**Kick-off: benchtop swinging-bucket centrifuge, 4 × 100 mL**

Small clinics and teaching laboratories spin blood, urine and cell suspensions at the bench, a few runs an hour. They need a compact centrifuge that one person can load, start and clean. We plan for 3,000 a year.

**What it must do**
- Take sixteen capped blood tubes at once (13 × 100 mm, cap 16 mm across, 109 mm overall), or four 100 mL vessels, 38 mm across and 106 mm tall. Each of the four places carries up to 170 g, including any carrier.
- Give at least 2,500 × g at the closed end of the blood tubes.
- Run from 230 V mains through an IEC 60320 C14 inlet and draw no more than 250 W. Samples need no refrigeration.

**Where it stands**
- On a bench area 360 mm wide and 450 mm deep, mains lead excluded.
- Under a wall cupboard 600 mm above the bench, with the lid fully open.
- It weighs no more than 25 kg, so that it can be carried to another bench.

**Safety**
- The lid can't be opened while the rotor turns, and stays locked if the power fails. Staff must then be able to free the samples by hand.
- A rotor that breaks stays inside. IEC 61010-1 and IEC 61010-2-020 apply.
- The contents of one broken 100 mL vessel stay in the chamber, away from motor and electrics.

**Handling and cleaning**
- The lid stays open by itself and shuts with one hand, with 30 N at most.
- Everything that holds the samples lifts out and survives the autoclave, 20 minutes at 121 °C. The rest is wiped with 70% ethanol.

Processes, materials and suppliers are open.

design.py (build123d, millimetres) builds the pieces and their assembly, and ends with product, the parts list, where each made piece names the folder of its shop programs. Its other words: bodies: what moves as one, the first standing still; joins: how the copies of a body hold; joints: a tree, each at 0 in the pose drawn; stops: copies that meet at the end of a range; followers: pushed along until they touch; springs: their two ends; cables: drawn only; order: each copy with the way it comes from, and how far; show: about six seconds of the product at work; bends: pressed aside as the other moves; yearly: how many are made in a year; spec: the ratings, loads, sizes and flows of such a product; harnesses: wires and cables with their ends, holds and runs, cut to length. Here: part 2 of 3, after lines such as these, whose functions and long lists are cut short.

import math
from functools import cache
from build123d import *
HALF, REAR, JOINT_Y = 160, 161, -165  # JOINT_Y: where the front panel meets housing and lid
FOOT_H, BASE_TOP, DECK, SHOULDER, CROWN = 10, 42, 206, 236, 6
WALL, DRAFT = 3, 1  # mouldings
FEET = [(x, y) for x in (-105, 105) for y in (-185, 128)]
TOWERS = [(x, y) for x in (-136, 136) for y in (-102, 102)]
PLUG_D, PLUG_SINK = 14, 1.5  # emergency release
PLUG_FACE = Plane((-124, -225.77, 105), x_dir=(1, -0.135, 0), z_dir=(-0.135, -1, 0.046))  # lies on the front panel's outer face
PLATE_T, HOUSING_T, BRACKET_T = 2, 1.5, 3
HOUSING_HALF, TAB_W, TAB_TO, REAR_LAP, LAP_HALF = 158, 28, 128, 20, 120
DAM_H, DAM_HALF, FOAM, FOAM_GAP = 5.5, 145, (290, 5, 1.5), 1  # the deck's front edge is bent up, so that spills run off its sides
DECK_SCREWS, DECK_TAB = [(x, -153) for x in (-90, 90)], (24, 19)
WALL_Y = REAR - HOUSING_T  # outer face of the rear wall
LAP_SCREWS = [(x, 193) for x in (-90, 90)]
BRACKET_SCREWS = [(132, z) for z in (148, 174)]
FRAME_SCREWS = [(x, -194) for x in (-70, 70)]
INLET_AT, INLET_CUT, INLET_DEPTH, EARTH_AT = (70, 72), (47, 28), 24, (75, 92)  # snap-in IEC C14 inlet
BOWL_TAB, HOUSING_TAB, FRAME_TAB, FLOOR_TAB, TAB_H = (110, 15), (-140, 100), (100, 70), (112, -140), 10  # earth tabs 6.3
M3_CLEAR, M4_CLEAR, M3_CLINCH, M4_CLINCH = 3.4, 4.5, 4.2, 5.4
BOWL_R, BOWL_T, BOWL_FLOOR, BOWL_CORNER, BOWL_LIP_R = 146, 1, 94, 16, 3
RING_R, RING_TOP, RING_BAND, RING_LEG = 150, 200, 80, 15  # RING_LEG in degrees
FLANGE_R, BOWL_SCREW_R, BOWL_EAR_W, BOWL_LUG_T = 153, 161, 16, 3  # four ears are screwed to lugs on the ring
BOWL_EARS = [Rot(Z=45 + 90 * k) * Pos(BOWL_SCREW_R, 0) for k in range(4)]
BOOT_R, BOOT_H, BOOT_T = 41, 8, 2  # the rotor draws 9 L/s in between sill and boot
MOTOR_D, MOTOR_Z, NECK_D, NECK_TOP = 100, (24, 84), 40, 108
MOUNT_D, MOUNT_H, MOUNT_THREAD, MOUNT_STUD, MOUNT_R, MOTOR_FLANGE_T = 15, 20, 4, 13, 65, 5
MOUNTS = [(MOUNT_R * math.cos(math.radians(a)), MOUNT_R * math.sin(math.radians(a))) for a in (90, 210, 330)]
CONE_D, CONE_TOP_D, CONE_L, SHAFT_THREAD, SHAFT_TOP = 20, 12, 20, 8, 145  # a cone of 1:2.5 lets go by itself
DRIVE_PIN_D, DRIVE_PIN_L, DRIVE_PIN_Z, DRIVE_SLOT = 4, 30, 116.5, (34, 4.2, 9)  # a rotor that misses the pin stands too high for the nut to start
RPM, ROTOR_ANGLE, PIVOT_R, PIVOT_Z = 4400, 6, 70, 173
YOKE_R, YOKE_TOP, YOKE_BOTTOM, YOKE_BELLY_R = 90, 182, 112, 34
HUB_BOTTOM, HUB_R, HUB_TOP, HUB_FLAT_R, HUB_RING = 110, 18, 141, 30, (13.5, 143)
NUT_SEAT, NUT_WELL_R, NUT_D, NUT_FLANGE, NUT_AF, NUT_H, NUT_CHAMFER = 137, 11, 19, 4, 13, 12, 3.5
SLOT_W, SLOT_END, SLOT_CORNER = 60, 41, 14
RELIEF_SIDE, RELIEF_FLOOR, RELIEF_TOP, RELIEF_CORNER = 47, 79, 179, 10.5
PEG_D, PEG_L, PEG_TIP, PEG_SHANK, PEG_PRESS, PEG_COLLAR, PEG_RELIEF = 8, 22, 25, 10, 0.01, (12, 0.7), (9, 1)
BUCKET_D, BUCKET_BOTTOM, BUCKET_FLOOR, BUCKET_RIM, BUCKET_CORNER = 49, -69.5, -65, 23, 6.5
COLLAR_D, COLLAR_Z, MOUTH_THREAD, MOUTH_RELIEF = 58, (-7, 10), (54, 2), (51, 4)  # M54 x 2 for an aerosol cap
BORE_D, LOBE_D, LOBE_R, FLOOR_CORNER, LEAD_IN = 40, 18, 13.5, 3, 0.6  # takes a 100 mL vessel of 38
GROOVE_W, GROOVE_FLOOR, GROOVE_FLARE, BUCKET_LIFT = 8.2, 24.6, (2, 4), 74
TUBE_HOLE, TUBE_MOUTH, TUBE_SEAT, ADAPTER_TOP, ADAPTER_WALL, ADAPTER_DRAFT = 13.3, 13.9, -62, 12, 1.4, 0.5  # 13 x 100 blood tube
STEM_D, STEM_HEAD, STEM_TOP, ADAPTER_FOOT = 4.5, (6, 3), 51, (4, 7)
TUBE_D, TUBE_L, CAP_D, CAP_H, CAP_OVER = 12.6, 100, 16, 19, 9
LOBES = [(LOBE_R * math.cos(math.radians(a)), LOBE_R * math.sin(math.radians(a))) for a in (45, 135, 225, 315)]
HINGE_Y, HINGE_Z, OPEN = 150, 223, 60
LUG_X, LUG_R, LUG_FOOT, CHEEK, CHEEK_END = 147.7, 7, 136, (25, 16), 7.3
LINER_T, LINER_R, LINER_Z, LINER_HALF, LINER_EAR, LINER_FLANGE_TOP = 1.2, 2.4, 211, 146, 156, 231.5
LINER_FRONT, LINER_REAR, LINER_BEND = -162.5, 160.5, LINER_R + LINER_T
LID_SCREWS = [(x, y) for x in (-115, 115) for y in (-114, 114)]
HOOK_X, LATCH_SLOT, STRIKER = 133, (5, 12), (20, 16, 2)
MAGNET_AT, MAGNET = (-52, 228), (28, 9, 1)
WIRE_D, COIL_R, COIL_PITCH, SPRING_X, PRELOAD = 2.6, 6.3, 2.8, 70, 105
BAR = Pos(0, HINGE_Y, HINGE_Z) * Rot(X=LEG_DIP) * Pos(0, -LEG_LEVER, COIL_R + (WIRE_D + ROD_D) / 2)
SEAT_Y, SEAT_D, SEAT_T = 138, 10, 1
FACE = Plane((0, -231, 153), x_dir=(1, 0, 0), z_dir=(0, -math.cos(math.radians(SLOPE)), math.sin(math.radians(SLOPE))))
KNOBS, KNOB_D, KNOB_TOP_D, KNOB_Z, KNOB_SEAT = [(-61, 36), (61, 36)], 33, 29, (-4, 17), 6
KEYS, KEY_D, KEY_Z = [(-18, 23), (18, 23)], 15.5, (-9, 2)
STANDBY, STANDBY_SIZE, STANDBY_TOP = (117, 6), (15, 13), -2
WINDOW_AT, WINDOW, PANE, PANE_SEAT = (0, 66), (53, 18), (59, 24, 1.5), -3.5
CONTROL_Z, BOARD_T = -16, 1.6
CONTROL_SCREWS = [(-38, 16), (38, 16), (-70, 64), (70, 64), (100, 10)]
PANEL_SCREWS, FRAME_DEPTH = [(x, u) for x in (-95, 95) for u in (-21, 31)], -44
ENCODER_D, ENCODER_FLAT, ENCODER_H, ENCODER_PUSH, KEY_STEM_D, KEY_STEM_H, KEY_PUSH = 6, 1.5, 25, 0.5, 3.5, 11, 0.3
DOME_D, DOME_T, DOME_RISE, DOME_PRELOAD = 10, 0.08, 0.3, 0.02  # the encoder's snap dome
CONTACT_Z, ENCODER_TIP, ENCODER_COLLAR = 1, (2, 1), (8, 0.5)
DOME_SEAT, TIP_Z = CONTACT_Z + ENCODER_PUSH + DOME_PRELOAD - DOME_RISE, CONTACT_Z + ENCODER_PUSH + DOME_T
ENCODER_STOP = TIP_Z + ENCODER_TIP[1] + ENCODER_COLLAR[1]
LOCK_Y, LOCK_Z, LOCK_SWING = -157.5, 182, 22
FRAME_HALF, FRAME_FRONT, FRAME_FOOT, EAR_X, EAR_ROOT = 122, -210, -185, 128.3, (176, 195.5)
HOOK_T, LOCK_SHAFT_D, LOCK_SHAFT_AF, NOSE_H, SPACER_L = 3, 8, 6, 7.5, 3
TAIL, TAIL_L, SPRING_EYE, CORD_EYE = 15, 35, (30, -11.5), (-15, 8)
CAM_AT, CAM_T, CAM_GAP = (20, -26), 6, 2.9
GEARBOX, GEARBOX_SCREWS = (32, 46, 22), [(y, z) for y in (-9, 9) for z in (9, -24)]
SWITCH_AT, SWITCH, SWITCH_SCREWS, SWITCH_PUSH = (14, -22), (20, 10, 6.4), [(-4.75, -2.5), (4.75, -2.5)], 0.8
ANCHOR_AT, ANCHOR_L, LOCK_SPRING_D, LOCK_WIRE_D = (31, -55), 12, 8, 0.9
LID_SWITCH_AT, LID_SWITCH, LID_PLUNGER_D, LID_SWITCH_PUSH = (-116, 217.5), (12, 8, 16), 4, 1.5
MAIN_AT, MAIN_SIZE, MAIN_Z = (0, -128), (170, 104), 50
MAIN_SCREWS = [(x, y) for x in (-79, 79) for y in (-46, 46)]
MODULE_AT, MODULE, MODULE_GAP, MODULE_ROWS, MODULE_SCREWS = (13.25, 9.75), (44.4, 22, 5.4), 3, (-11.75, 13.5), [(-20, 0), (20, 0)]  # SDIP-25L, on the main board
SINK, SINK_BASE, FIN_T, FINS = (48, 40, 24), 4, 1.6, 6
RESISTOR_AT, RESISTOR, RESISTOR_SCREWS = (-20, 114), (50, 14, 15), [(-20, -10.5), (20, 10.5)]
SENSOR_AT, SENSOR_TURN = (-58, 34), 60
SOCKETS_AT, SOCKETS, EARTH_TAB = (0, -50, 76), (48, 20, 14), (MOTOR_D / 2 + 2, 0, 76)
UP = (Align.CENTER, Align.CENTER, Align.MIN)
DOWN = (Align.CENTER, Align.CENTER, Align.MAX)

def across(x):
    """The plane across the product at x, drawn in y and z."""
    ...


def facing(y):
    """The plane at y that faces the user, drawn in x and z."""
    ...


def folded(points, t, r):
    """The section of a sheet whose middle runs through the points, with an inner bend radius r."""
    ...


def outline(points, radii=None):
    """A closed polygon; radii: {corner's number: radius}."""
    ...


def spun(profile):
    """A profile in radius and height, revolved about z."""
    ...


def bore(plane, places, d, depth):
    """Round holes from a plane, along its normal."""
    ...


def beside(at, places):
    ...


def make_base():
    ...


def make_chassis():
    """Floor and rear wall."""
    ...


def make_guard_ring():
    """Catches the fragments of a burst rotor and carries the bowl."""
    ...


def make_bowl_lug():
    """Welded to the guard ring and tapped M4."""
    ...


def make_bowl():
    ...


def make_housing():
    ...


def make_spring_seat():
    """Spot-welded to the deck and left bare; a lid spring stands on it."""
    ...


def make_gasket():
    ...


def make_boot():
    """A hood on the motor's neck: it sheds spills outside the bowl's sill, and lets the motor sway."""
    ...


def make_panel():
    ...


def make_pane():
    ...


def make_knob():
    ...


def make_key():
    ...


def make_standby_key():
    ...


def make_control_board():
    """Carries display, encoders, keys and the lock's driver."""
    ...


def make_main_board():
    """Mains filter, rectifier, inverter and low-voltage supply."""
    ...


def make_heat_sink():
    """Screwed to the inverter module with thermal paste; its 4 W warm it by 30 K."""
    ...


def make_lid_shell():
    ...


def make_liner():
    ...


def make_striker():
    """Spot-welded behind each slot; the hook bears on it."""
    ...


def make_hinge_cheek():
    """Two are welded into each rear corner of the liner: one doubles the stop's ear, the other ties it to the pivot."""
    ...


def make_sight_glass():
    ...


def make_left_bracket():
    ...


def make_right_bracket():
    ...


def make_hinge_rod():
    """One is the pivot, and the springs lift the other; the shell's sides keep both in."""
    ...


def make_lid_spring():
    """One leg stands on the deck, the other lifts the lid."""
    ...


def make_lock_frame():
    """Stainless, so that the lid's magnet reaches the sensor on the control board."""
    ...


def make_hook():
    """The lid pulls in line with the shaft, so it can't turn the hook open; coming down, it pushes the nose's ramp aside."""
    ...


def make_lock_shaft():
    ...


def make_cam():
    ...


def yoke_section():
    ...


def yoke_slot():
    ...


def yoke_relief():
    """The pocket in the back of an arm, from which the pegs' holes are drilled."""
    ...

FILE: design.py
def make_yoke():
    with BuildPart() as yoke:
        with BuildSketch(Plane.XZ):
            add(yoke_section())
        revolve(axis=Axis.Z)
        for shape, top in ((yoke_slot(), YOKE_TOP), (yoke_relief(), RELIEF_TOP)):
            with BuildSketch(Plane.XY.offset(top)):
                with PolarLocations(0, 4, start_angle=45):
                    add(shape)
            extrude(amount=HUB_BOTTOM - top, mode=Mode.SUBTRACT)
        with Locations((0, 0, PIVOT_Z)), PolarLocations(PIVOT_R, 4, start_angle=45):
            Cylinder(PEG_SHANK / 2, 2 * RELIEF_SIDE + 4, rotation=(90, 0, 0), mode=Mode.SUBTRACT)
        with BuildSketch(Plane.XY.offset(HUB_BOTTOM)):  # takes the shaft's cross pin
            SlotOverall(*DRIVE_SLOT[:2])
        extrude(amount=DRIVE_SLOT[2], mode=Mode.SUBTRACT)
    return yoke.part


def peg_section(stock=0):
    r, wall, (collar, t), (relief, w) = PEG_D / 2, SLOT_W / 2 - PEG_TIP, PEG_COLLAR, PEG_RELIEF
    shank = (PEG_SHANK + PEG_PRESS) / 2 + stock
    return outline([(0, 0), (r - 0.3, 0), (r, 0.3), (r, wall - t), (collar / 2, wall - t), (collar / 2, wall), (relief / 2, wall), (relief / 2, wall + w), (shank, wall + w),
                    (shank, PEG_L - 1), (shank - 0.5, PEG_L), (0, PEG_L)], {3: 0.5, 6: w / 2 - 0.01, 7: w / 2 - 0.01})


def make_peg():
    """A light shrink fit spares the arm."""
    with BuildPart() as peg:
        with BuildSketch(Plane.XZ):
            add(peg_section())
        revolve(axis=Axis.Z)
    return peg.part


def make_rotor_nut():
    with BuildPart() as nut:
        Cylinder(NUT_D / 2, NUT_FLANGE, align=UP)
        with BuildSketch():
            RegularPolygon(NUT_AF / 2, 6, major_radius=False)
        extrude(amount=NUT_H)
        add(spun(outline([(NUT_D / 2 - NUT_CHAMFER, NUT_H), (NUT_D / 2, NUT_H), (NUT_D / 2, NUT_H - NUT_CHAMFER)])), mode=Mode.SUBTRACT)
        Cylinder(SHAFT_THREAD / 2, NUT_H, align=UP, mode=Mode.SUBTRACT)
    return nut.part


def bucket_section():
    body, collar, mouth, relief = BUCKET_D / 2, COLLAR_D / 2, MOUTH_THREAD[0] / 2, MOUTH_RELIEF[0] / 2
    (low, high), start = COLLAR_Z, COLLAR_Z[1] + MOUTH_RELIEF[1]
    return outline([(0, BUCKET_BOTTOM), (body, BUCKET_BOTTOM), (body, low), (collar - 0.5, low), (collar, low + 0.5), (collar, high - 0.5), (collar - 0.5, high), (relief, high), (relief, start),
                    (mouth, start), (mouth, BUCKET_RIM - 1.5), (mouth - 1.5, BUCKET_RIM), (BORE_D / 2, BUCKET_RIM), (BORE_D / 2, BUCKET_FLOOR), (0, BUCKET_FLOOR)],
                   {1: BUCKET_CORNER, 2: 0.8, 13: FLOOR_CORNER})


def make_bucket():
    with BuildPart() as bucket:
        with BuildSketch(Plane.XZ):
            add(bucket_section())
        revolve(axis=Axis.Z)
        with Locations(*LOBES):
            add(spun(outline([(0, BUCKET_FLOOR), (LOBE_D / 2, BUCKET_FLOOR), (LOBE_D / 2, BUCKET_RIM), (0, BUCKET_RIM)], {1: FLOOR_CORNER})), mode=Mode.SUBTRACT)
        for places, d in (([(0, 0)], BORE_D), (LOBES, LOBE_D)):
            with Locations(*[(x, y, BUCKET_RIM) for x, y in places]):
                Cone(d / 2 - LEAD_IN, d / 2 + LEAD_IN, 2 * LEAD_IN, align=DOWN, mode=Mode.SUBTRACT)
        for side in (-1, 1):  # the groove's closed end hangs on the peg
            with BuildSketch(facing(side * GROOVE_FLOOR)):
                with Locations((0, (PEG_D - GROOVE_W) / 2 - 10)):
                    SlotCenterToCenter(20, GROOVE_W, rotation=90)
                (wide, long), half, low = GROOVE_FLARE, GROOVE_W / 2, COLLAR_Z[0]
                Polygon((-half - wide, low), (half + wide, low), (half, low + long), (-half, low + long), align=None)
            extrude(amount=-side * 10, mode=Mode.SUBTRACT)
    return bucket.part


def make_adapter():
    grow = math.tan(math.radians(ADAPTER_DRAFT + 0.02))
    plate, r, pitch, web = ADAPTER_TOP - 2, TUBE_HOLE / 2, LOBE_R * math.sqrt(2), 2.6
    with BuildPart() as adapter:
        with BuildSketch(Plane.XY.offset(plate)):
            Circle(BORE_D / 2 - 0.4)
            with Locations(*LOBES):
                Circle(LOBE_D / 2 - 0.2)
        extrude(amount=ADAPTER_TOP - plate)
        with Locations(*[(x, y, BUCKET_FLOOR) for x, y in LOBES]):
            outer, high = r + ADAPTER_WALL, plate - BUCKET_FLOOR
            add(spun(outline([(0, 0), (ADAPTER_FOOT[0], 0), (outer, ADAPTER_FOOT[1]), (outer + grow * high, high), (0, high)])))
        with BuildSketch(Plane.XY.offset(plate)):  # webs between the sleeves
            Rectangle(pitch + web, pitch + web)
            Rectangle(pitch - web, pitch - web, mode=Mode.SUBTRACT)
        extrude(amount=plate - BUCKET_FLOOR, dir=(0, 0, -1), taper=ADAPTER_DRAFT + 0.02)
        with Locations(*[(x, y, TUBE_SEAT) for x, y in LOBES]):  # round floors carry the tubes' ends
            mouth, deep = TUBE_MOUTH / 2, ADAPTER_TOP - TUBE_SEAT
            add(spun(outline([(0, 0), (r, 0), (mouth, deep - LEAD_IN), (mouth + LEAD_IN, deep), (0, deep)], {1: TUBE_D / 2})), mode=Mode.SUBTRACT)
        with Locations((0, 0, ADAPTER_TOP)):
            Cone(STEM_D / 2, STEM_D / 2 - grow * (STEM_TOP - ADAPTER_TOP), STEM_TOP - ADAPTER_TOP, align=UP)
        with Locations((0, 0, STEM_TOP)):
            Cylinder(STEM_HEAD[0] / 2, STEM_HEAD[1], align=DOWN)
        fillet(adapter.edges().sort_by(Axis.Z)[-1], 1)
    return adapter.part


# ---------------------------------------------------------------- bought parts


def stack(*steps, z=0):
    """Cylinders (diameter, height) on each other."""
    with BuildPart(mode=Mode.PRIVATE) as part:
        for d, h in steps:
            with Locations((0, 0, z)):
                Cylinder(d / 2, h, align=UP)
            z += h
    return part.part


@cache
def make_screw(d, length, head, high):
    with BuildPart() as screw:
        Cylinder(head / 2, high, align=UP)
        fillet(screw.edges().sort_by(Axis.Z)[-1], high * 0.55)
        with Locations((0, 0, high)), PolarLocations(0, 2, angular_range=180):
            Box(d, d / 5, high / 2, align=DOWN, mode=Mode.SUBTRACT)
        Cylinder(d / 2, length, align=DOWN)
    return screw.part


def make_bush(hole, *steps, z=0):
    with BuildPart() as bush:
        add(stack(*steps, z=z))
        Cylinder(hole / 2, 100, mode=Mode.SUBTRACT)
    return bush.part


def make_nut(d, flats, high):
    with BuildPart() as nut:
        with BuildSketch():
            RegularPolygon(flats / 2, 6, major_radius=False)
            Circle(d / 2, mode=Mode.SUBTRACT)
        extrude(amount=high)
    return nut.part


def make_earth_tab():
    with BuildPart() as tab:
        Box(6.3, 10, 0.8, align=(Align.CENTER, Align.MIN, Align.MIN))
        Box(6.3, 0.8, TAB_H, align=UP)
    return tab.part


def make_pin(d, length):
    with BuildPart() as pin:
        Cylinder(d / 2, length, align=UP)
        chamfer(pin.edges().filter_by(GeomType.CIRCLE), d / 10)
    return pin.part


def make_foot():
    with BuildPart() as foot:
        Cone(9, 11, FOOT_H, align=DOWN)
    return foot.part


def make_motor():
    flange = BASE_TOP + MOUNT_H
    with BuildPart() as motor:
        add(stack((MOTOR_D, MOTOR_Z[1] - MOTOR_Z[0]), (NECK_D + 4, NECK_TOP - BOOT_H - MOTOR_Z[1]), (NECK_D, BOOT_H), z=MOTOR_Z[0]))
        with BuildSketch(Plane.XY.offset(flange)):
            with PolarLocations(MOUNT_R / 2, 3, start_angle=90):
                SlotCenterToCenter(MOUNT_R, 26)
            with Locations(SENSOR_AT), Locations(Rot(Z=SENSOR_TURN)):
                RectangleRounded(26, 44, 3)
            with Locations(*MOUNTS):
                Circle(M4_CLEAR / 2, mode=Mode.SUBTRACT)
            with Locations(SENSOR_AT), Locations(Rot(Z=SENSOR_TURN)), Locations((-8, 4), (8, 4)):
                Circle(1.5, mode=Mode.SUBTRACT)
        extrude(amount=MOTOR_FLANGE_T)
        with Locations(SOCKETS_AT):  # the phases plug in on the right, the sensors on the left
            Box(*SOCKETS)
        with Locations(EARTH_TAB):
            Box(6, 6, 4, align=(Align.MAX, Align.CENTER, Align.CENTER))
        add(bore(Plane.XY.offset(MOTOR_Z[0] + 4), [(0, 0)], CONE_D + 0.1, 100), mode=Mode.SUBTRACT)
    return motor.part


def make_motor_shaft():
    cone_end = HUB_BOTTOM + CONE_L - 2
    with BuildPart() as shaft:
        add(stack((CONE_D, HUB_BOTTOM - MOTOR_Z[0] - 4), z=MOTOR_Z[0] + 4))
        with Locations((0, 0, HUB_BOTTOM)):
            Cone(CONE_D / 2, (CONE_D - (CONE_D - CONE_TOP_D) * (cone_end - HUB_BOTTOM) / CONE_L) / 2, cone_end - HUB_BOTTOM, align=UP)
        add(stack((SHAFT_THREAD, SHAFT_TOP - cone_end), z=cone_end))
        add(bore(across(-20), [(0, DRIVE_PIN_Z)], DRIVE_PIN_D, 40), mode=Mode.SUBTRACT)
    return shaft.part


def make_isolator():
    return stack((MOUNT_THREAD, MOUNT_STUD), (MOUNT_D, MOUNT_H), (MOUNT_THREAD, MOUNT_STUD), z=-MOUNT_STUD)


def make_block(size, holes=(), d=0):
    with BuildPart() as block:
        Box(*size, align=UP)
        if holes:
            add(bore(Plane.XY, holes, d, size[2]), mode=Mode.SUBTRACT)
    return block.part


def make_resistor():
    with BuildPart() as resistor:
        add(make_block((RESISTOR[0], 29, 2.5), RESISTOR_SCREWS, 3.2))
        Box(*RESISTOR, align=UP)
    return resistor.part


def make_module():
    """z = 0 is the board's top face."""
    front, rear = MODULE_ROWS
    with BuildPart() as module:
        with BuildSketch(Plane.YZ):
            add(folded([(front, 0), (front, MODULE_GAP + 2), (rear, MODULE_GAP + 2), (rear, 0)], 0.4, 0.3))
        extrude(amount=MODULE[0] / 2 - 1.5, both=True)
        with Locations((0, 0, MODULE_GAP)):
            Box(*MODULE, align=UP)
        add(bore(Plane.XY, MODULE_SCREWS, M3_CLEAR, 10), mode=Mode.SUBTRACT)
    return module.part


def make_inlet():
    """IEC 60320 C14, with a two-pole switch and two fuses; z = 0 is the wall's outer face."""
    with BuildPart() as inlet:
        Box(INLET_CUT[0] + 4, INLET_CUT[1] + 4, 2.5, align=UP)
        with BuildSketch():
            RectangleRounded(*INLET_CUT, 1)
        extrude(amount=-INLET_DEPTH)
        with Locations((0, INLET_CUT[1] / 2, -PLATE_T), (0, -INLET_CUT[1] / 2, -PLATE_T)):
            Box(12, 1.2, 2, align=DOWN)
        with Locations((-12, 0, 2.5)):
            Box(16, 24, 16, align=DOWN, mode=Mode.SUBTRACT)
            with Locations((2, -7, -3), (2, 7, -3), (-2, 0, -1)):
                Box(4, 2, 15, align=DOWN)
        with Locations((16, 0, 2.5)):
            Box(10, 19, 3, align=UP)
    return inlet.part


def make_gearmotor():
    with BuildPart() as motor:
        with Locations((0, 15 - GEARBOX[1] / 2)):
            Box(*GEARBOX, align=DOWN)
        add(bore(facing(15 - GEARBOX[1]), [(0, -GEARBOX[2] / 2 - 1.5)], 24.4, 31))
        add(bore(Plane.XY, GEARBOX_SCREWS, 3, -7), mode=Mode.SUBTRACT)
        Cylinder(3.03, 16, align=DOWN, mode=Mode.SUBTRACT)
    return motor.part


def make_d_shaft(low, flat_from, top, flat):
    with BuildPart() as shaft:
        add(stack((6, top - low), z=low))
        with Locations((0, 3, flat_from)):
            Box(8, 2 * flat, top, align=UP, mode=Mode.SUBTRACT)
    return shaft.part


def make_encoder():
    with BuildPart() as encoder:
        Box(12, 12, 6.5, align=UP)
        add(stack((7, 5), z=6.5))
        add(stack((DOME_D - 0.4, DOME_SEAT - CONTACT_Z), (DOME_D + 0.1, ENCODER_STOP - DOME_SEAT), (ENCODER_D + 0.06, 20), z=CONTACT_Z), mode=Mode.SUBTRACT)
    return encoder.part


def make_encoder_shaft():
    with BuildPart() as shaft:
        add(make_d_shaft(ENCODER_STOP, 14, ENCODER_H, ENCODER_FLAT))
        add(stack(ENCODER_TIP, ENCODER_COLLAR, z=TIP_Z))
    return shaft.part


def make_encoder_dome():
    """Its rim stands on a ledge in the encoder; the shaft's tip snaps it through onto the contact, and it lifts the shaft's collar back against its stop."""
    r = DOME_D / 2
    with BuildPart() as dome:
        with BuildSketch(Plane.XZ):
            with BuildLine():
                for z in (0, DOME_T):
                    TangentArc((0, DOME_RISE + z), (r, z), tangent=(1, 0))
                Line((r, 0), (r, DOME_T))
                Line((0, DOME_RISE), (0, DOME_RISE + DOME_T))
            make_face()
        revolve(axis=Axis.Z)
    return dome.part


def make_tact_switch():
    with BuildPart() as switch:
        Box(6, 6, 4, align=UP)
        add(bore(Plane.XY.offset(1), [(0, 0)], KEY_STEM_D + 0.06, 5), mode=Mode.SUBTRACT)
    return switch.part


def make_microswitch():
    with BuildPart() as switch:
        add(make_block(SWITCH, SWITCH_SCREWS, 2.3))
        add(bore(facing(SWITCH[1] / 2), [(0, SWITCH[2] / 2)], 3.06, 4), mode=Mode.SUBTRACT)
    return switch.part


def make_lid_switch():
    """z = 0 is the back of the lock frame."""
    w, h, deep = LID_SWITCH
    with BuildPart() as switch:
        Box(w + 3, h + 2, 1, align=UP)
        Box(w, h, deep, align=DOWN)
        with Locations((w / 2, 0, -PLATE_T), (-w / 2, 0, -PLATE_T)):
            Box(1.2, 4, 2, align=DOWN)
        add(bore(Plane.XY.offset(-8), [(0, 0)], LID_PLUNGER_D + 0.06, 10), mode=Mode.SUBTRACT)
    return switch.part


def make_lid_plunger():
    r = LID_PLUNGER_D / 2
    with BuildPart() as plunger:
        with Locations((0, 0, LINER_FRONT - JOINT_Y + LID_SWITCH_PUSH - r)):
            Sphere(r)
            Cylinder(r, 8, align=DOWN)
    return plunger.part


def make_plug():
    with BuildPart() as plug:
        add(stack((PLUG_D + 5, PLUG_SINK), (PLUG_D, WALL - PLUG_SINK + 0.05), (PLUG_D + 0.8, 1.5), z=-PLUG_SINK))
        add(bore(Plane.XY, [(0, 0)], PLUG_D - 2.4, 10), mode=Mode.SUBTRACT)
    return plug.part


def make_tube():
    with BuildPart() as tube:
        for d, mode in ((TUBE_D, Mode.ADD), (TUBE_D - 2, Mode.SUBTRACT)):
            with Locations((0, 0, TUBE_D / 2)):
                Sphere(d / 2, mode=mode)
                Cylinder(d / 2, TUBE_L - TUBE_D / 2, align=UP, mode=mode)
    return tube.part


def make_tube_cap():
    top = TUBE_L + CAP_OVER
    with BuildPart() as cap:
        with BuildSketch(Plane.XZ):
            add(outline([(0, top - 4), (3, top - 4), (3.5, top), (CAP_D / 2, top), (CAP_D / 2, top - CAP_H), (TUBE_D / 2, top - CAP_H), (TUBE_D / 2, TUBE_L), (0, TUBE_L)], {3: 1}))
        revolve(axis=Axis.Z)
    return cap.part


# ---------------------------------------------------------------- places

HINGE = Pos(0, HINGE_Y, HINGE_Z) * Rot(X=-OPEN)
LID = HINGE * Pos(0, -HINGE_Y, -HINGE_Z)
ROTOR = Rot(Z=ROTOR_ANGLE + 45)
STATIONS = [ROTOR * Rot(Z=90 * k - 135) * Pos(PIVOT_R, 0, PIVOT_Z) for k in range(4)]  # the first is nearest the user
TUBES = [station * Pos(x, y, TUBE_SEAT) for station in STATIONS for x, y in LOBES]
LOCK = Pos(0, LOCK_Y, LOCK_Z) * Plane.YZ.location  # drawn in y and z, with z along the shaft
UNLOCKED = LOCK * Rot(Z=LOCK_SWING)
CAM = LOCK * Pos(*CAM_AT)
CONTROLS = FACE.location
BOARD = CONTROLS * Pos(Z=CONTROL_Z)
SENSOR = Pos(*SENSOR_AT, BASE_TOP + MOUNT_H + MOTOR_FLANGE_T) * Rot(Z=SENSOR_TURN) * Pos(0, 4)
FLIP, BACKWARD, FORWARD = Rot(X=180), Rot(X=-90), Rot(X=90)
INVERTER = Pos(*MAIN_AT, MAIN_Z + BOARD_T) * Pos(*MODULE_AT)
LID_SENSE = Pos(LID_SWITCH_AT[0], JOINT_Y, LID_SWITCH_AT[1]) * BACKWARD
EARTH_TABS = [("Bowl-1", Pos(*BOWL_TAB, BOWL_FLOOR - BOWL_T) * FLIP), ("Housing-1", Pos(HOUSING_T - HOUSING_HALF, *HOUSING_TAB) * Rot(Y=90)),
              ("Lock frame-1", Pos(FRAME_TAB[0], FRAME_FRONT + PLATE_T, FRAME_TAB[1]) * BACKWARD), *[("Chassis-1", Pos(side * FLOOR_TAB[0], FLOOR_TAB[1], BASE_TOP)) for side in (1, -1)]]
SPRING_TOP = (UNLOCKED * Pos(SPRING_EYE[0], -TAIL - 1.2, -HOOK_X)).position
SPRING_FOOT = (LOCK * Pos(ANCHOR_AT[0], ANCHOR_AT[1] + M3_CLINCH / 2 + 0.1, -HOOK_X)).position
LOCK_SPRING_L = round((SPRING_TOP - SPRING_FOOT).length, 1)


def make_lock_spring():
    """Pulls the hooks shut."""
    return make_bush(LOCK_SPRING_D - 2 * LOCK_WIRE_D, (LOCK_SPRING_D, LOCK_SPRING_L))


if __name__ == "__main__":
    floor = BASE_TOP - PLATE_T
    m2, m3, m3_long, m4, m4_long = make_screw(2, 10, 4, 1.6), make_screw(3, 6, 5.6, 2.4), make_screw(3, 10, 5.6, 2.4), make_screw(4, 8, 8, 3.1), make_screw(4, 10, 8, 3.1)
    m3_low, m4_low = make_screw(3, 6, 5.7, 1.65), make_screw(4, 8, 7.6, 2.2)
    lock_nut, board_screw, lid_screw = make_nut(MOUNT_THREAD, 7, 5), make_screw(2.9, 9.5, 5.5, 2.4), make_screw(4.2, 16, 8, 3.4)
    clinch3, clinch4 = make_bush(3, (M3_CLINCH, 0.9), (6.3, 1.5), z=-0.9), make_bush(4, (M4_CLINCH, 0.9), (7.9, 2), z=-0.9)
    standoff, insert, washer, nut = make_bush(3, (M3_CLINCH, MAIN_Z - floor)), make_bush(4, (5, 8), z=-8), make_bush(3.2, (9, 0.8)), make_nut(4, 7, 3.2)
    foot, isolator, peg, lug, hook, striker, spring = make_foot(), make_isolator(), make_peg(), make_bowl_lug(), make_hook(), make_striker(), make_lid_spring()
    knob, key, encoder, tact = make_knob(), make_key(), make_encoder(), make_tact_switch()
    encoder_shaft, dome, tact_stem = make_encoder_shaft(), make_encoder_dome(), stack((KEY_STEM_D, KEY_STEM_H - 1 - KEY_PUSH), z=1 + KEY_PUSH)
    cheek, rod, earth_tab, seat = make_hinge_cheek(), make_hinge_rod(), make_earth_tab(), make_spring_seat()
    bucket, adapter, tube, cap = make_bucket(), make_adapter(), make_tube(), make_tube_cap()
    assembly = Compound(children=[
        Location() * make_chassis(),  # Chassis-1
        Location() * make_guard_ring(),  # Guard ring-1
        *[ear * Pos(Z=RING_TOP - BOWL_LUG_T) * lug for ear in BOWL_EARS],  # Bowl lug
        Location() * make_bowl(),  # Bowl-1
        *[ear * Pos(Z=RING_TOP + BOWL_T) * m4_low for ear in BOWL_EARS],  # Bowl screw
        Location() * make_boot(),  # Boot-1
        Location() * make_housing(),  # Housing-1
        *[Pos(side * SPRING_X, SEAT_Y, DECK) * seat for side in (-1, 1)],  # Spring seat
        Location() * make_gasket(),  # Gasket-1
        Location() * make_base(),  # Base-1
        *[Pos(*at, FOOT_H) * foot for at in FEET],  # Foot
        PLUG_FACE.location * Pos(Z=-PLUG_SINK) * FLIP * make_plug(),  # Release plug-1
        *[Pos(*at, BASE_TOP + HOUSING_T) * clinch4 for at in TOWERS],  # Clinch nut M4
        *[Pos(x, WALL_Y - PLATE_T, z) * FORWARD * clinch4 for x, z in LAP_SCREWS],  # Clinch nut M4
        *[Pos(*at, BASE_TOP + PLATE_T) * clinch4 for at in FRAME_SCREWS],  # Clinch nut M4
        *[Pos(side * x, WALL_Y - PLATE_T - BRACKET_T, z) * FORWARD * clinch4 for side in (-1, 1) for x, z in BRACKET_SCREWS],  # Clinch nut M4
        *[Pos(*at, DECK - HOUSING_T - PLATE_T) * FLIP * clinch4 for at in DECK_SCREWS],  # Clinch nut M4
        *[Pos(*at, floor - WALL) * FLIP * m4_long for at in TOWERS],  # Base screw
        *[Pos(x, REAR, z) * BACKWARD * m4 for x, z in LAP_SCREWS],  # Screw M4
        *[Pos(*at, floor) * FLIP * m4 for at in FRAME_SCREWS],  # Screw M4
        *[Pos(side * x, WALL_Y, z) * BACKWARD * m4 for side in (-1, 1) for x, z in BRACKET_SCREWS],  # Screw M4
        *[CONTROLS * Pos(*at, FRAME_DEPTH - PLATE_T) * FLIP * m4 for at in PANEL_SCREWS],  # Screw M4
        *[Pos(*at, DECK) * m4 for at in DECK_SCREWS],  # Screw M4
        *[Pos(*at, BASE_TOP) * isolator for at in MOUNTS],  # Isolator
        *[Pos(*at, floor) * FLIP * lock_nut for at in MOUNTS],  # Isolator nut
        *[Pos(*at, BASE_TOP + MOUNT_H + MOTOR_FLANGE_T) * lock_nut for at in MOUNTS],  # Isolator nut
        Location() * make_motor(),  # Motor-1
        ROTOR * make_motor_shaft(),  # Motor shaft-1
        ROTOR * Pos(-DRIVE_PIN_L / 2, 0, DRIVE_PIN_Z) * Rot(Y=90) * make_pin(DRIVE_PIN_D, DRIVE_PIN_L),  # Drive pin-1
        SENSOR * make_block((24, 16, 6), [(-8, 0), (8, 0)], 3.2),  # Imbalance sensor-1
        *[SENSOR * Pos(x, 0, 6) * m3_long for x in (-8, 8)],  # Sensor screw
        *[Pos(*at, floor) * standoff for at in beside(MAIN_AT, MAIN_SCREWS)],  # Standoff
        Pos(*MAIN_AT, MAIN_Z) * make_main_board(),  # Main board-1
        *[Pos(*at, MAIN_Z + BOARD_T) * m3 for at in beside(MAIN_AT, MAIN_SCREWS)],  # Screw M3
        INVERTER * make_module(),  # Inverter module-1
        INVERTER * Pos(Z=MODULE_GAP + MODULE[2]) * make_heat_sink(),  # Heat sink-1
        *[INVERTER * Pos(*at, MODULE_GAP) * FLIP * m3_long for at in MODULE_SCREWS],  # Module screw
        Pos(*RESISTOR_AT, BASE_TOP) * make_resistor(),  # Brake resistor-1
        *[Pos(*at, floor) * FLIP * clinch3 for at in beside(RESISTOR_AT, RESISTOR_SCREWS)],  # Clinch nut M3
        *[Pos(*at, BASE_TOP + 2.5) * m3 for at in beside(RESISTOR_AT, RESISTOR_SCREWS)],  # Screw M3
        Pos(INLET_AT[0], WALL_Y, INLET_AT[1]) * BACKWARD * make_inlet(),  # Mains inlet-1
        Pos(*EARTH_AT, floor) * stack((4, 15)),  # Earth stud-1
        # The earth wires' lugs fill the gaps on the stud.
        *[Pos(*EARTH_AT, BASE_TOP + z) * make_bush(4.3, (8, 0.5)) for z in (0, 6.1)],  # Toothed washer
        *[Pos(*EARTH_AT, BASE_TOP + z) * nut for z in (1.3, 6.6)],  # Earth nut
        *[place * earth_tab for name, place in EARTH_TABS],  # Earth tab
        Location() * make_panel(),  # Front panel-1
        *[CONTROLS * Pos(*at, FRAME_DEPTH) * FLIP * insert for at in PANEL_SCREWS],  # Insert
        CONTROLS * Pos(*WINDOW_AT, PANE_SEAT) * make_pane(),  # Display pane-1
        BOARD * Pos(Z=-BOARD_T) * make_control_board(),  # Control board-1
        *[BOARD * Pos(*at, -BOARD_T) * FLIP * board_screw for at in CONTROL_SCREWS],  # Board screw
        BOARD * Pos(*WINDOW_AT) * make_block((58, 23, 10)),  # Display-1
        *[BOARD * Pos(*at) * encoder for at in KNOBS],  # Encoder
        *[BOARD * Pos(*at) * encoder_shaft for at in KNOBS],  # Encoder shaft
        *[BOARD * Pos(*at, DOME_SEAT) * dome for at in KNOBS],  # Encoder dome
        *[CONTROLS * Pos(*at) * knob for at in KNOBS],  # Knob
        *[BOARD * Pos(*at) * tact for at in [*KEYS, STANDBY]],  # Key switch
        *[BOARD * Pos(*at) * tact_stem for at in [*KEYS, STANDBY]],  # Key stem
        *[CONTROLS * Pos(*at) * key for at in KEYS],  # Key
        CONTROLS * Pos(*STANDBY) * make_standby_key(),  # Standby key-1
        Location() * make_lock_frame(),  # Lock frame-1
        Pos(0, JOINT_Y, DECK + 1 + FOAM[1] / 2) * BACKWARD * make_block(FOAM),  # Foam strip-1
        LID_SENSE * make_lid_switch(),  # Lid switch-1
        LID_SENSE * make_lid_plunger(),  # Lid switch plunger-1
        UNLOCKED * make_lock_shaft(),  # Lock shaft-1
        *[UNLOCKED * Pos(Z=side * HOOK_X) * hook for side in (-1, 1)],  # Hook
        *[UNLOCKED * end * Pos(Z=EAR_X + 0.1) * make_bush(8.2, (14, SPACER_L)) for end in (FLIP, Rot())],  # Hook spacer
        *[UNLOCKED * end * Pos(Z=HOOK_X + HOOK_T / 2) * washer for end in (FLIP, Rot())],  # Hook washer
        *[UNLOCKED * end * Pos(Z=HOOK_X + HOOK_T / 2 + 0.8) * m3 for end in (FLIP, Rot())],  # Screw M3
        CAM * Pos(Z=EAR_X - PLATE_T) * make_gearmotor(),  # Lock motor-1
        CAM * Pos(Z=EAR_X - PLATE_T) * Rot(Z=LOCK_SWING) * make_d_shaft(-16, PLATE_T + CAM_GAP, 14, 0.5),  # Lock motor shaft-1
        CAM * Pos(Z=EAR_X + CAM_GAP) * Rot(Z=LOCK_SWING) * make_cam(),  # Cam-1
        CAM * Pos(Z=EAR_X + CAM_GAP + CAM_T) * make_bush(5.95, (15, 0.3)),  # Push-on ring-1
        *[CAM * Pos(*at, EAR_X) * m3_low for at in GEARBOX_SCREWS],  # Lock motor screw
        LOCK * Pos(*SWITCH_AT, -EAR_X - SWITCH[2]) * make_microswitch(),  # Lock switch-1
        LOCK * Pos(SWITCH_AT[0], -TAIL + SWITCH_PUSH, -EAR_X - SWITCH[2] / 2) * FORWARD * stack((3, 5.5)),  # Lock switch plunger-1
        *[LOCK * Pos(*at, -EAR_X - SWITCH[2]) * FLIP * m2 for at in beside(SWITCH_AT, SWITCH_SCREWS)],  # Switch screw

        LOCK * Pos(*ANCHOR_AT, PLATE_T - EAR_X) * FLIP * make_bush(3, (M3_CLINCH, ANCHOR_L)),  # Spring post-1
        LOCK * Pos(*ANCHOR_AT, PLATE_T - EAR_X - ANCHOR_L) * FLIP * m3,  # Screw M3-9
        Plane(SPRING_FOOT, z_dir=SPRING_TOP - SPRING_FOOT).location * make_lock_spring(),  # Lock spring-1
        Location() * make_left_bracket(),  # Left hinge bracket-1
        Location() * make_right_bracket(),  # Right hinge bracket-1
        *[place * Rot(Y=90) * rod for place in (HINGE, LID * BAR)],  # Hinge rod
        *[HINGE * Rot(Y=side * 90) * Pos(Z=LINER_HALF + 0.1) * make_bush(8.4, (14, 1.5)) for side in (-1, 1)],  # Hinge washer
        *[HINGE * Pos(X=side * SPRING_X) * spring for side in (-1, 1)],  # Lid spring
        LID * make_liner(),  # Lid liner-1
        *[LID * Pos(side * HOOK_X, LINER_FRONT + LINER_BEND + STRIKER[1] / 2, LINER_Z + LINER_T) * striker for side in (-1, 1)],  # Striker
        *[HINGE * across(x).location * cheek for x in (LINER_T - LINER_HALF, LINER_HALF - LINER_T - PLATE_T)],  # Hinge cheek
        *[LID * Pos(side * (LINER_EAR - CHEEK[0] + CHEEK_END), LINER_REAR - LINER_T, LINER_Z + LINER_BEND + CHEEK[1] / 2) * FORWARD * Rot(Z=90 + 90 * side) * cheek for side in (-1, 1)],  # Hinge cheek
        LID * Pos(MAGNET_AT[0], LINER_FRONT, MAGNET_AT[1]) * FORWARD * make_block(MAGNET),  # Lid magnet-1
        LID * make_sight_glass(),  # Sight glass-1
        LID * make_lid_shell(),  # Lid shell-1
        *[LID * Pos(*at, LINER_Z) * FLIP * lid_screw for at in LID_SCREWS],  # Lid screw
        ROTOR * make_yoke(),  # Yoke-1
        *[station * end * Pos(Z=PEG_TIP) * peg for station in STATIONS for end in (FORWARD, BACKWARD)],  # Peg
        ROTOR * Pos(Z=NUT_SEAT) * make_rotor_nut(),  # Rotor nut-1
        *[station * bucket for station in STATIONS],  # Bucket
        *[station * adapter for station in STATIONS],  # Adapter
        *[place * tube for place in TUBES],  # Tube
        *[place * cap for place in TUBES],  # Tube cap
    ])


# ---------------------------------------------------------------- product


def copies(name, *numbers):
    """The names of the copies with these numbers; a single number n stands for 1 to n."""
    return [f"{name}-{k}" for k in (range(1, numbers[0] + 1) if len(numbers) == 1 else numbers)]


def at(place, x=0, y=0, z=0):
    return [round(v, 2) for v in (place * Pos(x, y, z)).position]


def way(place, x, y, z):
    return [round(v, 5) for v in (place * Pos(x, y, z)).position - place.position]


def put(names, direction, travel):
    return {"put": [names] if isinstance(names, str) else names, "from": direction, "travel": travel}


def made(folder, material, finish, **more):
    return {"folder": folder, "material": material, "finish": finish, **more}


def bought(name, finish, grams, **more):
    return {"bought": name, "finish": finish, "grams": grams, **more}


def thread(male, d, pitch, start, end):
    return {"male": male, "d": d, "pitch": pitch, "from": start, "to": end}


def end(on, by, place, out, row=None, **more):
    return {"on": on, "by": by, "at": list(place), "out": out, **({"row": row} if row else {}), **more}


def harness(name, after, a, b, way_round, size, amps, wires, holds=None, **more):
    """Wires from pin to pin between two ends; a board's end is (copy, connector). wires: {net: colour}, or {net: (colour, pin, pin)}."""
    ends = {k: {"board": e[0], "ref": e[1]} if isinstance(e, tuple) else e for k, e in (("a", a), ("b", b))}
    cores = [(net, *(w if isinstance(w, tuple) else (w, k, k))) for k, (net, w) in enumerate(wires.items(), 1)]
    return {"name": name, "after": after, "ends": ends, "holds": holds or {}, "runs": [{"via": ["a", *way_round, "b"], **more}],
            "wires": [[net, f"a.{p}", f"b.{q}", f"{size} {colour}", amps] for net, colour, p, q in cores]}


X, Y, Z, LEFT, FRONT, BELOW = [1, 0, 0], [0, 1, 0], [0, 0, 1], [-1, 0, 0], [0, -1, 0], [0, 0, -1]
OUT, IN, LID_TOP, LID_UNDER = way(CONTROLS, 0, 0, 1), way(CONTROLS, 0, 0, -1), way(LID, 0, 0, 1), way(LID, 0, 0, -1)
WHITE, WHITE_PAINT, BLUE = "#e8e9eb plastic", "#e8e9eb paint", "#1458ad plastic"
MOTOR = "three-phase induction motor 230 V 150 W 4400 rpm with ball bearings, Hall speed sensor and thermal switch"
GEARMOTOR, ENCODER = "worm gearmotor 12 V 2 W 30 rpm", f"rotary encoder EC11 with push switch, 4 N, {ENCODER_PUSH} mm travel, 24 detents of 15 N mm"
TACT, MICROSWITCH, BLOOD_TUBE = "tactile switch 6 x 6 x 11, 2.5 N", "subminiature microswitch 1 A", "blood collection tube 13 x 100 with cap"
DOOR_SWITCH = "snap-in door switch 1 A with leads and a domed plunger for a sliding cam, 1 N"
DIALS, BUTTONS = ["time", "speed"], {"short key": "Key-1", "open key": "Key-2", "standby key": "Standby key-1"}
FOUR, NUT_OFF = range(1, 5), 360 * (SHAFT_TOP - NUT_SEAT) / 1.25
SWINGS = [f"bucket {k}.turn" for k in FOUR]

pieces = {
    "Chassis": made("chassis", "steel DC01", WHITE_PAINT),
    "Guard ring": made("guard_ring", "mild steel S235", WHITE_PAINT),
    "Bowl": made("bowl", "stainless steel 304", "#3b3a3a paint"),
    "Bowl lug": made("bowl_lug", "mild steel S235", WHITE_PAINT, threads=[thread(False, 4, 0.7, [0, 0, BOWL_LUG_T], [0, 0, 0])]),
    "Boot": made("boot", "rubber EPDM", "black rubber"),
    "Housing": made("housing", "steel DC01", WHITE_PAINT),
    "Spring seat": made("spring_seat", "stainless steel 304", "stainless steel"),
    "Gasket": made("gasket", "rubber EPDM", "black rubber"),
    "Base": made("base", "ABS V0", "#77797d plastic"),
    "Front panel": made("front_panel", "ABS V0", WHITE),
    "Display pane": made("display_pane", "PC", "clear"),
    "Knob": made("knob", "ABS", BLUE),
    "Key": made("key", "ABS", BLUE),
    "Standby key": made("standby_key", "ABS", "#b5dcd6 plastic"),
    "Control board": made("control_board", "FR4", "green"),
    "Main board": made("main_board", "FR4", "green"),
    "Heat sink": made("heat_sink", "aluminium 6063-T6", "black anodised", threads=[thread(False, 3, 0.5, [*p, 0], [*p, SINK_BASE]) for p in MODULE_SCREWS]),
    "Lock frame": made("lock_frame", "stainless steel 304", "stainless steel"),
    "Lock shaft": made("lock_shaft", "stainless steel 303", "stainless steel"),
    "Hook": made("hook", "stainless steel 420", "stainless steel"),
    "Cam": made("cam", "acetal (POM)", "white plastic"),
    "Lock spring": made("lock_spring", "stainless spring steel 301", "stainless steel"),
    "Left hinge bracket": made("left_bracket", "steel DC01", WHITE_PAINT),
    "Right hinge bracket": made("right_bracket", "steel DC01", WHITE_PAINT),
    "Hinge rod": made("hinge_rod", "stainless steel 303", "stainless steel"),
    "Lid spring": made("lid_spring", "stainless spring steel 301", "stainless steel"),
    "Lid liner": made("lid_liner", "stainless steel 304", "stainless steel"),
    "Striker": made("striker", "stainless steel 304", "stainless steel"),
    "Hinge cheek": made("hinge_cheek", "stainless steel 304", "stainless steel"),
    "Sight glass": made("sight_glass", "PC", "clear"),
    "Lid shell": made("lid_shell", "ABS V0", WHITE),
    "Yoke": made("yoke", "aluminium 7075-T6", "black anodised"),
    "Peg": made("peg", "stainless steel 420", "stainless steel"),
    "Rotor nut": made("rotor_nut", "stainless steel 303", "stainless steel"),
    "Bucket": made("bucket", "aluminium 7075-T6", "aluminium"),
    "Adapter": made("adapter", "PP medical", "white plastic"),
    "Motor": bought(MOTOR, "aluminium", 3000, material="aluminium",
                    threads=[thread(False, 3, 0.5, at(SENSOR, x), at(SENSOR, x, 0, -MOTOR_FLANGE_T)) for x in (-8, 8)]),
    "Motor shaft": bought(MOTOR, "steel", 160, material="steel", threads=[thread(True, SHAFT_THREAD, 1.25, [0, 0, SHAFT_TOP], [0, 0, HUB_BOTTOM + CONE_L - 2])]),
    "Isolator": bought("anti-vibration mount 15 x 20, 40 Shore A, 20 N/mm, with two studs M4 x 13", "black rubber", 9,
                       threads=[thread(True, MOUNT_THREAD, 0.7, [0, 0, -MOUNT_STUD], [0, 0, 0]), thread(True, MOUNT_THREAD, 0.7, [0, 0, MOUNT_H + MOUNT_STUD], [0, 0, MOUNT_H])]),
    "Inverter module": bought("three-phase IGBT module STGIPS14K60 600 V, 4 W loss", "black plastic", 13),
    "Imbalance sensor": bought("analogue accelerometer module 5 V", "black plastic", 5),
    "Brake resistor": bought("aluminium-clad braking resistor 1500 ohm 50 W with thermal fuse 150 C 400 V DC in series, and leads", "aluminium", 30),
    "Mains inlet": bought("snap-in mains inlet IEC C14 250 V 10 A with two-pole switch and two fuses T2.5A", "black plastic", 40),
    "Lock motor": bought(GEARMOTOR, "zinc steel", 150, threads=[thread(False, 3, 0.5, [y, z, 0], [y, z, -7]) for y, z in GEARBOX_SCREWS]),
    "Lock motor shaft": bought(GEARMOTOR, "steel", 6),
    "Lock switch": bought(MICROSWITCH, "black plastic", 2),
    "Lock switch plunger": bought(MICROSWITCH, "red plastic", 0.1),
    "Lid switch": bought(DOOR_SWITCH, "black plastic", 2),
    "Lid switch plunger": bought(DOOR_SWITCH, "black plastic", 0.2),
    "Display": bought("segment LCD module with backlight 5 V, 58 x 23", "#9aa8a6 plastic", 15),
    "Encoder": bought(ENCODER, "zinc steel", 4),
    "Encoder shaft": bought(ENCODER, "aluminium", 2),
    "Encoder dome": bought(ENCODER, "stainless steel", 0.05, material="stainless spring steel 301", flexible=True),
    "Key switch": bought(TACT, "black plastic", 0.3),
    "Key stem": bought(TACT, "black plastic", 0.1),
    "Lid magnet": bought("neodymium plate magnet 28 x 9 x 1, epoxy coated", "black plastic", 2),
    "Release plug": bought("snap-in hole plug 14 for 1.5 mm sheet", WHITE, 1, material="PA6", flexible=True),
    "Toothed washer": bought("toothed lock washer DIN 6797 M4", "zinc steel", 0.15, material="spring steel"),
    "Earth tab": bought("weld tab 6.3 x 0.8, right-angled", "stainless steel", 0.8, material="stainless steel 304"),
    "Foam strip": bought("self-adhesive closed-cell foam tape 5 x 1.5", "black rubber", 0.5, material="foam"),
    "Push-on ring": bought("push-on retaining ring for a 6 mm shaft", "zinc steel", 0.4, material="spring steel", flexible=True),
    "Hinge washer": bought("nylon washer 8.4 x 14 x 1.5", "white plastic", 0.2, material="PA6"),
    "Hook spacer": bought("nylon spacer 8.2 x 14 x 3", "white plastic", 0.3, material="PA6"),
    "Hook washer": bought("large washer ISO 7093 M3", "stainless steel", 0.35, material="stainless steel 304"),
    "Tube": bought(BLOOD_TUBE, "clear", 5, material="PET", prop=True),
    "Tube cap": bought(BLOOD_TUBE, "#c23b22 plastic", 2, material="HDPE", prop=True),
    # Machine screws have a locking patch, and what is clinched into the stainless frame is of the hardened grade
    **{name: {"bought": size} for name, size in {
        "Foot": f"FOOT 22x{FOOT_H}", "Clinch nut M4": "CLINCH M4", "Clinch nut M3": "CLINCH M3", "Standoff": "STANDOFF M3x10", "Insert": "INSERT M4x8", "Earth stud": "STUD M4x15",
        "Spring post": f"STANDOFF M3x{ANCHOR_L}", "Earth nut": "ISO4032 M4", "Screw M4": "ISO7045 M4x8", "Base screw": "ISO7045 M4x10", "Screw M3": "ISO7045 M3x6", "Sensor screw": "ISO7045 M3x10",
        "Switch screw": "ISO7045 M2x10", "Isolator nut": "ISO10511 M4", "Board screw": "TAPPING 2.9x9.5", "Lid screw": "TAPPING 4.2x16",
        "Drive pin": f"ISO2338 {DRIVE_PIN_D}x{DRIVE_PIN_L}", "Module screw": "ISO7045 M3x10", "Lock motor screw": "ISO7380 M3x6", "Bowl screw": "ISO7380 M4x8"}.items()}}

bodies = {
    "frame": ["Chassis-1"],
    "lid": ["Lid liner-1", "Lid shell-1", "Sight glass-1", "Lid magnet-1", "Hinge rod-2", *copies("Striker", 2), *copies("Hinge cheek", 4), *copies("Lid screw", 4)],
    "cam": ["Cam-1", "Lock motor shaft-1", "Push-on ring-1"],
    "hooks": ["Lock shaft-1", *copies("Hook", 2), *copies("Hook spacer", 2), *copies("Hook washer", 2), *copies("Screw M3", 7, 8)],
    "plunger": ["Lock switch plunger-1"],
    "lid plunger": ["Lid switch plunger-1"],
    "spindle": ["Motor shaft-1", "Drive pin-1"],
    "yoke": ["Yoke-1", *copies("Peg", 8)],
    "nut": ["Rotor nut-1"],
    **{name: [f"Knob-{k}", f"Encoder shaft-{k}"] for k, name in enumerate(DIALS, 1)},
    **{name: [cap, f"Key stem-{k}"] for k, (name, cap) in enumerate(BUTTONS.items(), 1)},
    **{f"bucket {k}": [f"Bucket-{k}"] for k in FOUR},
    **{f"adapter {k}": [f"Adapter-{k}"] for k in FOUR},
    **{f"tube {k}": [f"Tube-{k}", f"Tube cap-{k}"] for k in range(1, 17)}}

joins = [
    ["Guard ring-1", "Chassis-1", "weld"],  # MAG fillets at the four legs
    *[[name, "Guard ring-1", "weld"] for name in copies("Bowl lug", 4)],  # MAG fillets underneath
    *[[name, "Housing-1", "weld"] for name in copies("Spring seat", 2)],  # spot welds
    *[[name, "Lid liner-1", "weld"] for name in [*copies("Striker", 2), *copies("Hinge cheek", 4)]],  # spot welds
    *[[*copies("Hinge cheek", k, k + 2), "weld"] for k in (1, 2)],  # TIG fillets
    *[[f"Earth tab-{k}", name, "weld"] for k, (name, place) in enumerate(EARTH_TABS, 1)],  # spot welds, masked from the coat
    *[[f"Clinch nut M4-{k}", f"{side} hinge bracket-1", "press"] for k, side in enumerate(("Left", "Left", "Right", "Right"), 9)],
    *[[name, "Housing-1", "press"] for name in copies("Clinch nut M4", 4)],
    *[[name, "Chassis-1", "press"] for name in [*copies("Clinch nut M4", 5, 6), *copies("Clinch nut M3", 2), *copies("Standoff", 4), "Earth stud-1"]],
    *[[name, "Lock frame-1", "press"] for name in [*copies("Clinch nut M4", 7, 8, 13, 14), "Spring post-1"]],
    *[[name, "Front panel-1", "press"] for name in copies("Insert", 4)],
    *[[name, "Yoke-1", kind] for name in copies("Peg", 8) for kind in ("press", "glue")],  # a bonded shrink fit
    *[[name, "Base-1", "glue"] for name in copies("Foot", 4)],
    *[[name, "Control board-1", "solder"] for name in ["Display-1", *copies("Encoder", 2), *copies("Key switch", 3)]],
    *[[*bodies[name][:2], "press"] for name in [*DIALS, *BUTTONS, "cam", "spindle"]],
    ["Push-on ring-1", "Lock motor shaft-1", "clamp"], ["Foam strip-1", "Lock frame-1", "glue"],
    ["Inverter module-1", "Main board-1", "solder"], ["Lid switch-1", "Lock frame-1", "snap"],
    ["Display pane-1", "Front panel-1", "glue"], ["Lid magnet-1", "Lid liner-1", "glue"],
    ["Mains inlet-1", "Chassis-1", "snap"], ["Release plug-1", "Front panel-1", "snap"], ["Gasket-1", "Housing-1", "snap"], ["Boot-1", "Motor-1", "press"]]

joints = [
    # The hooks hold the lid at -OPEN; a hand can push it 1.2 further, onto the gasket's ribs
    {"name": "lid", "type": "hinge", "on": "frame", "moves": "lid", "at": at(HINGE), "axis": LEFT, "range": [-OPEN, 0]},
    # Nothing blocks the cam while the lid is open: the controller waits for the lid's magnet and its switch
    {"name": "cam", "type": "hinge", "on": "frame", "moves": "cam", "at": at(CAM, z=HOOK_X), "axis": X, "after": {"lid": -OPEN}, "holds_by": ["Lock motor-1", "Lock motor shaft-1"]},
    {"name": "hooks", "type": "hinge", "on": "frame", "moves": "hooks", "at": at(LOCK), "axis": LEFT, "range": [0, LOCK_SWING]},  # it ends with the switch pressed home
    {"name": "plunger", "type": "slide", "on": "frame", "moves": "plunger", "at": at(LOCK, SWITCH_AT[0], -TAIL, -EAR_X - SWITCH[2] / 2), "axis": BELOW, "range": [0, SWITCH_PUSH]},
    {"name": "lid plunger", "type": "slide", "on": "frame", "moves": "lid plunger", "at": at(LID_SENSE), "axis": FRONT, "range": [0, LID_SWITCH_PUSH + 0.5]},
    {"name": "spindle", "type": "hinge", "on": "frame", "moves": "spindle", "at": [0, 0, MOTOR_Z[1]], "axis": Z},
    {"name": "nut", "type": "screw", "on": "spindle", "moves": "nut", "at": [0, 0, NUT_SEAT], "axis": Z, "pitch": 1.25, "range": [0, NUT_OFF], "comes_out": True},
    {"name": "yoke", "type": "slide", "on": "spindle", "moves": "yoke", "at": [0, 0, HUB_BOTTOM], "axis": Z, "range": [0, SHAFT_TOP - HUB_BOTTOM], "comes_out": True, "after": {"nut": NUT_OFF},
     "holds_by": ["Rotor nut-1", "Yoke-1"]},
    # A bucket has no stop at 90, where spinning holds it, and can also tip a few degrees inward
    *[{"name": f"bucket {k}", "type": "turn-slide", "on": "yoke", "moves": f"bucket {k}", "at": at(s), "axis": Z, "about": way(s, 0, -1, 0), "range": {"slide": [0, BUCKET_LIFT], "turn": [0, 90]},
       "comes_out": True, "lifts_off": True, "holds_by": "load"} for k, s in enumerate(STATIONS, 1)],
    *[{"name": f"adapter {k}", "type": "slide", "on": f"bucket {k}", "moves": f"adapter {k}", "at": at(s), "axis": Z, "range": [0, BUCKET_RIM - BUCKET_FLOOR], "comes_out": True}
      for k, s in enumerate(STATIONS, 1)],
    *[{"name": f"tube {k + 1}", "type": "slide", "on": f"adapter {k // 4 + 1}", "moves": f"tube {k + 1}", "at": at(t), "axis": Z, "range": [0, ADAPTER_TOP - TUBE_SEAT], "comes_out": True}
      for k, t in enumerate(TUBES)],
    # The dials turn without end
    *[{"name": name, "type": "turn-slide", "on": "frame", "moves": name, "at": at(BOARD, *p), "axis": IN, "range": {"slide": [0, ENCODER_PUSH], "turn": [-360, 360]}} for name, p in zip(DIALS, KNOBS)],
    *[{"name": name, "type": "slide", "on": "frame", "moves": name, "at": at(BOARD, *p), "axis": IN, "range": [0, KEY_PUSH]} for name, p in zip(BUTTONS, [*KEYS, STANDBY])]]

order = [
    put("Chassis-1", Z, 10), put(["Guard ring-1", *copies("Earth tab", 4, 5)], Z, 170), put(copies("Bowl lug", 4), Z, 10),
    put([*copies("Standoff", 4), *copies("Clinch nut M3", 2), "Earth stud-1"], BELOW, 15), put(copies("Clinch nut M4", 5, 6), FRONT, 10),
    {"group": "brackets", "steps": [put(["Left hinge bracket-1", "Right hinge bracket-1"], Z, 10), put(copies("Clinch nut M4", 9, 10, 11, 12), FRONT, 10)]},
    put("@brackets", Z, 80), put(copies("Screw M4", 5, 6, 7, 8), Y, 15), put("Mains inlet-1", Y, 30),
    put(copies("Isolator", 3), Z, 170), put(copies("Isolator nut", 3), BELOW, 20), put("Toothed washer-1", Z, 15), put("Earth nut-1", Z, 15),
    {"group": "motor", "steps": [put(["Motor-1", "Motor shaft-1"], Z, 10), put("Drive pin-1", way(ROTOR, 1, 0, 0), 30), put("Imbalance sensor-1", Z, 20), put(copies("Sensor screw", 2), Z, 15)]},
    put("@motor", Z, 190), put(copies("Isolator nut", 4, 5, 6), Z, 20), put("Toothed washer-2", Z, 15), put("Earth nut-2", Z, 15), put("Brake resistor-1", Z, 170),
    {"group": "inverter", "steps": [put("Inverter module-1", Z, 10), put("Heat sink-1", Z, 10), put(copies("Module screw", 2), BELOW, 15)]},
    {"group": "main", "steps": [put("Main board-1", Z, 10), put("@inverter", Z, 50)]}, {"put": ["@main"], "path": [[0, 0, 3], [0, -120, 0]]}, put(copies("Screw M3", 6), Z, 15),
    {"group": "chamber", "steps": [put("Bowl-1", Z, 10), put("Earth tab-1", BELOW, 10)]}, put("@chamber", Z, 150), put(copies("Bowl screw", 4), Z, 12), put("Boot-1", Z, 130),
    {"group": "cover", "steps": [put("Housing-1", Z, 10), put("Earth tab-2", X, 10), put([*copies("Spring seat", 2), *copies("Clinch nut M4", 4)], Z, 10), put("Gasket-1", BELOW, 20)]},
    put("@cover", Z, 210), put(copies("Screw M4", 2), Y, 12),
    {"group": "controls", "steps": [
        put("Control board-1", OUT, 10), put("Display-1", OUT, 15), *[put([f"Encoder-{k}", f"Encoder dome-{k}", f"Encoder shaft-{k}"], OUT, 15) for k in (1, 2)],
        *[put([f"Key switch-{k}", f"Key stem-{k}"], OUT, 15) for k in (1, 2, 3)], put([*BUTTONS.values(), *copies("Knob", 2)], OUT, 20)]},
